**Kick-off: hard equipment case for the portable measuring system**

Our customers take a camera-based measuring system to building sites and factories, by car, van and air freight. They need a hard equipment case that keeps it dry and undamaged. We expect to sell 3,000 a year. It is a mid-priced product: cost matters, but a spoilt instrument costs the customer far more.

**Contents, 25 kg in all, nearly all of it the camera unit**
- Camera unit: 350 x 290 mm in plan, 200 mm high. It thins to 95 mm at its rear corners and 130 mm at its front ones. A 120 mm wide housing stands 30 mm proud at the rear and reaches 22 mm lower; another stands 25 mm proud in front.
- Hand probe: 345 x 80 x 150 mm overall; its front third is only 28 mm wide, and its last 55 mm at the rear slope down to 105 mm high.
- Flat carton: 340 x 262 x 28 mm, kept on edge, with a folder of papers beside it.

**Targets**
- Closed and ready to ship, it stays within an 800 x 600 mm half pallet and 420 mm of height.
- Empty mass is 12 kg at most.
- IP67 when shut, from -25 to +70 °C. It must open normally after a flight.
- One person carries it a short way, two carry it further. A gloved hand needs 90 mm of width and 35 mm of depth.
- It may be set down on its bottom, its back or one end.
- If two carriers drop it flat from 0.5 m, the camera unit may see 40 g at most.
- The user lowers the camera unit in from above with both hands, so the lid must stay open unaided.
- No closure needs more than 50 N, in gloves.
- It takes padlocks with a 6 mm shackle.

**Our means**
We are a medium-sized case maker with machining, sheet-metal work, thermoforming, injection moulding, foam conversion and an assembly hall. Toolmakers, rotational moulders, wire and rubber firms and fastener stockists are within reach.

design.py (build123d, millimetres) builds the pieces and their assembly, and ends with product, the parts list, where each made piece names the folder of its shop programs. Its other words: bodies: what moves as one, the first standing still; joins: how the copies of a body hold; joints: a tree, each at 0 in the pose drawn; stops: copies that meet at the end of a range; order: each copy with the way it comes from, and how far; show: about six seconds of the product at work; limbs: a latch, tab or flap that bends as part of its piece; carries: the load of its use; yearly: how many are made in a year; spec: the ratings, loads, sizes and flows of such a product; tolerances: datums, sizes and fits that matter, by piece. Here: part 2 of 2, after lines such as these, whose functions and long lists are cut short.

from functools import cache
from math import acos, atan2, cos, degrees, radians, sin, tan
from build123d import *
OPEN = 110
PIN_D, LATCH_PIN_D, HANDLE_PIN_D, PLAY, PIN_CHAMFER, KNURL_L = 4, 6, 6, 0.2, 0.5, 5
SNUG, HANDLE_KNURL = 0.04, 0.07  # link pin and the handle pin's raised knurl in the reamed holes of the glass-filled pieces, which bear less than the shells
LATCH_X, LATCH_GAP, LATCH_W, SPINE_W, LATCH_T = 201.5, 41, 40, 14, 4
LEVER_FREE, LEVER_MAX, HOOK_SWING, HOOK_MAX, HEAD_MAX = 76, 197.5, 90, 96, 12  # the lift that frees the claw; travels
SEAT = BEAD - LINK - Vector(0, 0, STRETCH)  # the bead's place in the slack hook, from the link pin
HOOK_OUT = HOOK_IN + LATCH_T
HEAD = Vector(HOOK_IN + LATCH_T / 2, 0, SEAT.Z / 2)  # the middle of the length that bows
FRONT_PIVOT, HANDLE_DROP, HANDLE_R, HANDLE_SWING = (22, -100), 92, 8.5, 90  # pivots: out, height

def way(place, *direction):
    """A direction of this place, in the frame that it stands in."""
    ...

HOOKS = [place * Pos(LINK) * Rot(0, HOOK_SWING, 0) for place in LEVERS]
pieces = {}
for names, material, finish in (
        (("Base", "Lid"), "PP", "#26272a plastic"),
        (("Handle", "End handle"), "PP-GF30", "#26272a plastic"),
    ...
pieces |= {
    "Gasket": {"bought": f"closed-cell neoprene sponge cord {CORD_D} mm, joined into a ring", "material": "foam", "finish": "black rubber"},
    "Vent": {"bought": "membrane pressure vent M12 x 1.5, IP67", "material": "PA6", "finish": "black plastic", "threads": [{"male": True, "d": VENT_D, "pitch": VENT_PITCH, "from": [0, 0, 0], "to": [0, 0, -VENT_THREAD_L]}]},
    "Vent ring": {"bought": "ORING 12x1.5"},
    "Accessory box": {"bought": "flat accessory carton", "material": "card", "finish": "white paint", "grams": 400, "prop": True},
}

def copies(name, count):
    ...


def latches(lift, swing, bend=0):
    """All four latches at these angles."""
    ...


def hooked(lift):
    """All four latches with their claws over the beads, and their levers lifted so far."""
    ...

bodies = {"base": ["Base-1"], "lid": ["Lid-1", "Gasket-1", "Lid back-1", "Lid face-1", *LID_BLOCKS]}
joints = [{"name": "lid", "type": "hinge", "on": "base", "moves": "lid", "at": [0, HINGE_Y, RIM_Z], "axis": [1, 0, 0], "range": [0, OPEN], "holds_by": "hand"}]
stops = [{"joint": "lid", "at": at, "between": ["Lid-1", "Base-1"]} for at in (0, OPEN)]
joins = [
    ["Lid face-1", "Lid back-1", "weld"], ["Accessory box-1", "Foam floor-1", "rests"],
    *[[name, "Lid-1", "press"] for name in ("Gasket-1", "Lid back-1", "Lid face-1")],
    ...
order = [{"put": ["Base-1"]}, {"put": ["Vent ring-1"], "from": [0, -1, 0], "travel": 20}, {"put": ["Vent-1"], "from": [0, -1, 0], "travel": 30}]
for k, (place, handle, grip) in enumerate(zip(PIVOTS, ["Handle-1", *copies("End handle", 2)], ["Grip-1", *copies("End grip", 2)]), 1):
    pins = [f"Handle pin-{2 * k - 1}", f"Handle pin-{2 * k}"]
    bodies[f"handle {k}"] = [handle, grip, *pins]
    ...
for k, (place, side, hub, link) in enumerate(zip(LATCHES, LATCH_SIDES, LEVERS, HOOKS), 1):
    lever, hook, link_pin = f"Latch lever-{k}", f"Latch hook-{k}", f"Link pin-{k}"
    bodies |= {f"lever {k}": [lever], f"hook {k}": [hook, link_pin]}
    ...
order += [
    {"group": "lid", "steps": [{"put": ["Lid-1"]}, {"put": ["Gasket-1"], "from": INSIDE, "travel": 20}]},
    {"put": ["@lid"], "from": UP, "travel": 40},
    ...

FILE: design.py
product = {
    "name": "Hard transport case with fitted foam",
    "yearly": 3000,
    "pieces": pieces,
    "bodies": bodies,
    "joins": joins,
    "joints": joints,
    "stops": stops,
    "limbs": [
        {"name": f"head {k}", "of": f"Latch hook-{k}", "box": [[-HOOK_OUT, -LATCH_W, HEAD.Z], [2 * HOOK_OUT, LATCH_W, 2 * SEAT.Z]],
         "at": list((place * Pos(HEAD)).position), "axis": way(place, 0, 1, 0), "range": [0, HEAD_MAX]} for k, place in enumerate(HOOKS, 1)],
    "order": order,
    "show": [
        {"move": {"lid": OPEN}, "seconds": 1.8},
        {"move": latches(LEVER_FREE, HOOK_SWING), "seconds": 0.5},
        {"move": hooked(LEVER_FREE), "seconds": 0.4},
        *[{"move": hooked(lift), "seconds": 0.2} for lift in (58, 45, 33, 22, 11, 0)],
        {"move": {f"handle {k}": HANDLE_SWING for k in (1, 2, 3)}, "seconds": 1},
        {"move": {f"handle {k}": 0 for k in (1, 2, 3)}, "seconds": 0.8},
    ],
    "tolerances": {"Handle pin": {"features": [{"at": [(HANDLE_PIN_D + HANDLE_KNURL) / 2, 0, KNURL_L / 2], "size": [-0.04, 0]}]}},  # only its knurl keeps it in
    "carries": [{"on": copies("Base cradle", 6), "newtons": 250}],
    "spec": {"ip": 67, "loads": [  # the full case weighs about 350 N
        *[{"on": pin, "newtons": 175, "way": [0, -1, 0]} for pin in copies("Handle pin", 2)],  # hanging from the front handle
        {"joint": "handle 1", "newtons": 175},  # tipped up onto its rear feet
        *[{"joint": f"handle {k}", "newtons": 350} for k in (2, 3)]]},  # carried by two, with a jolt of 2 g
}
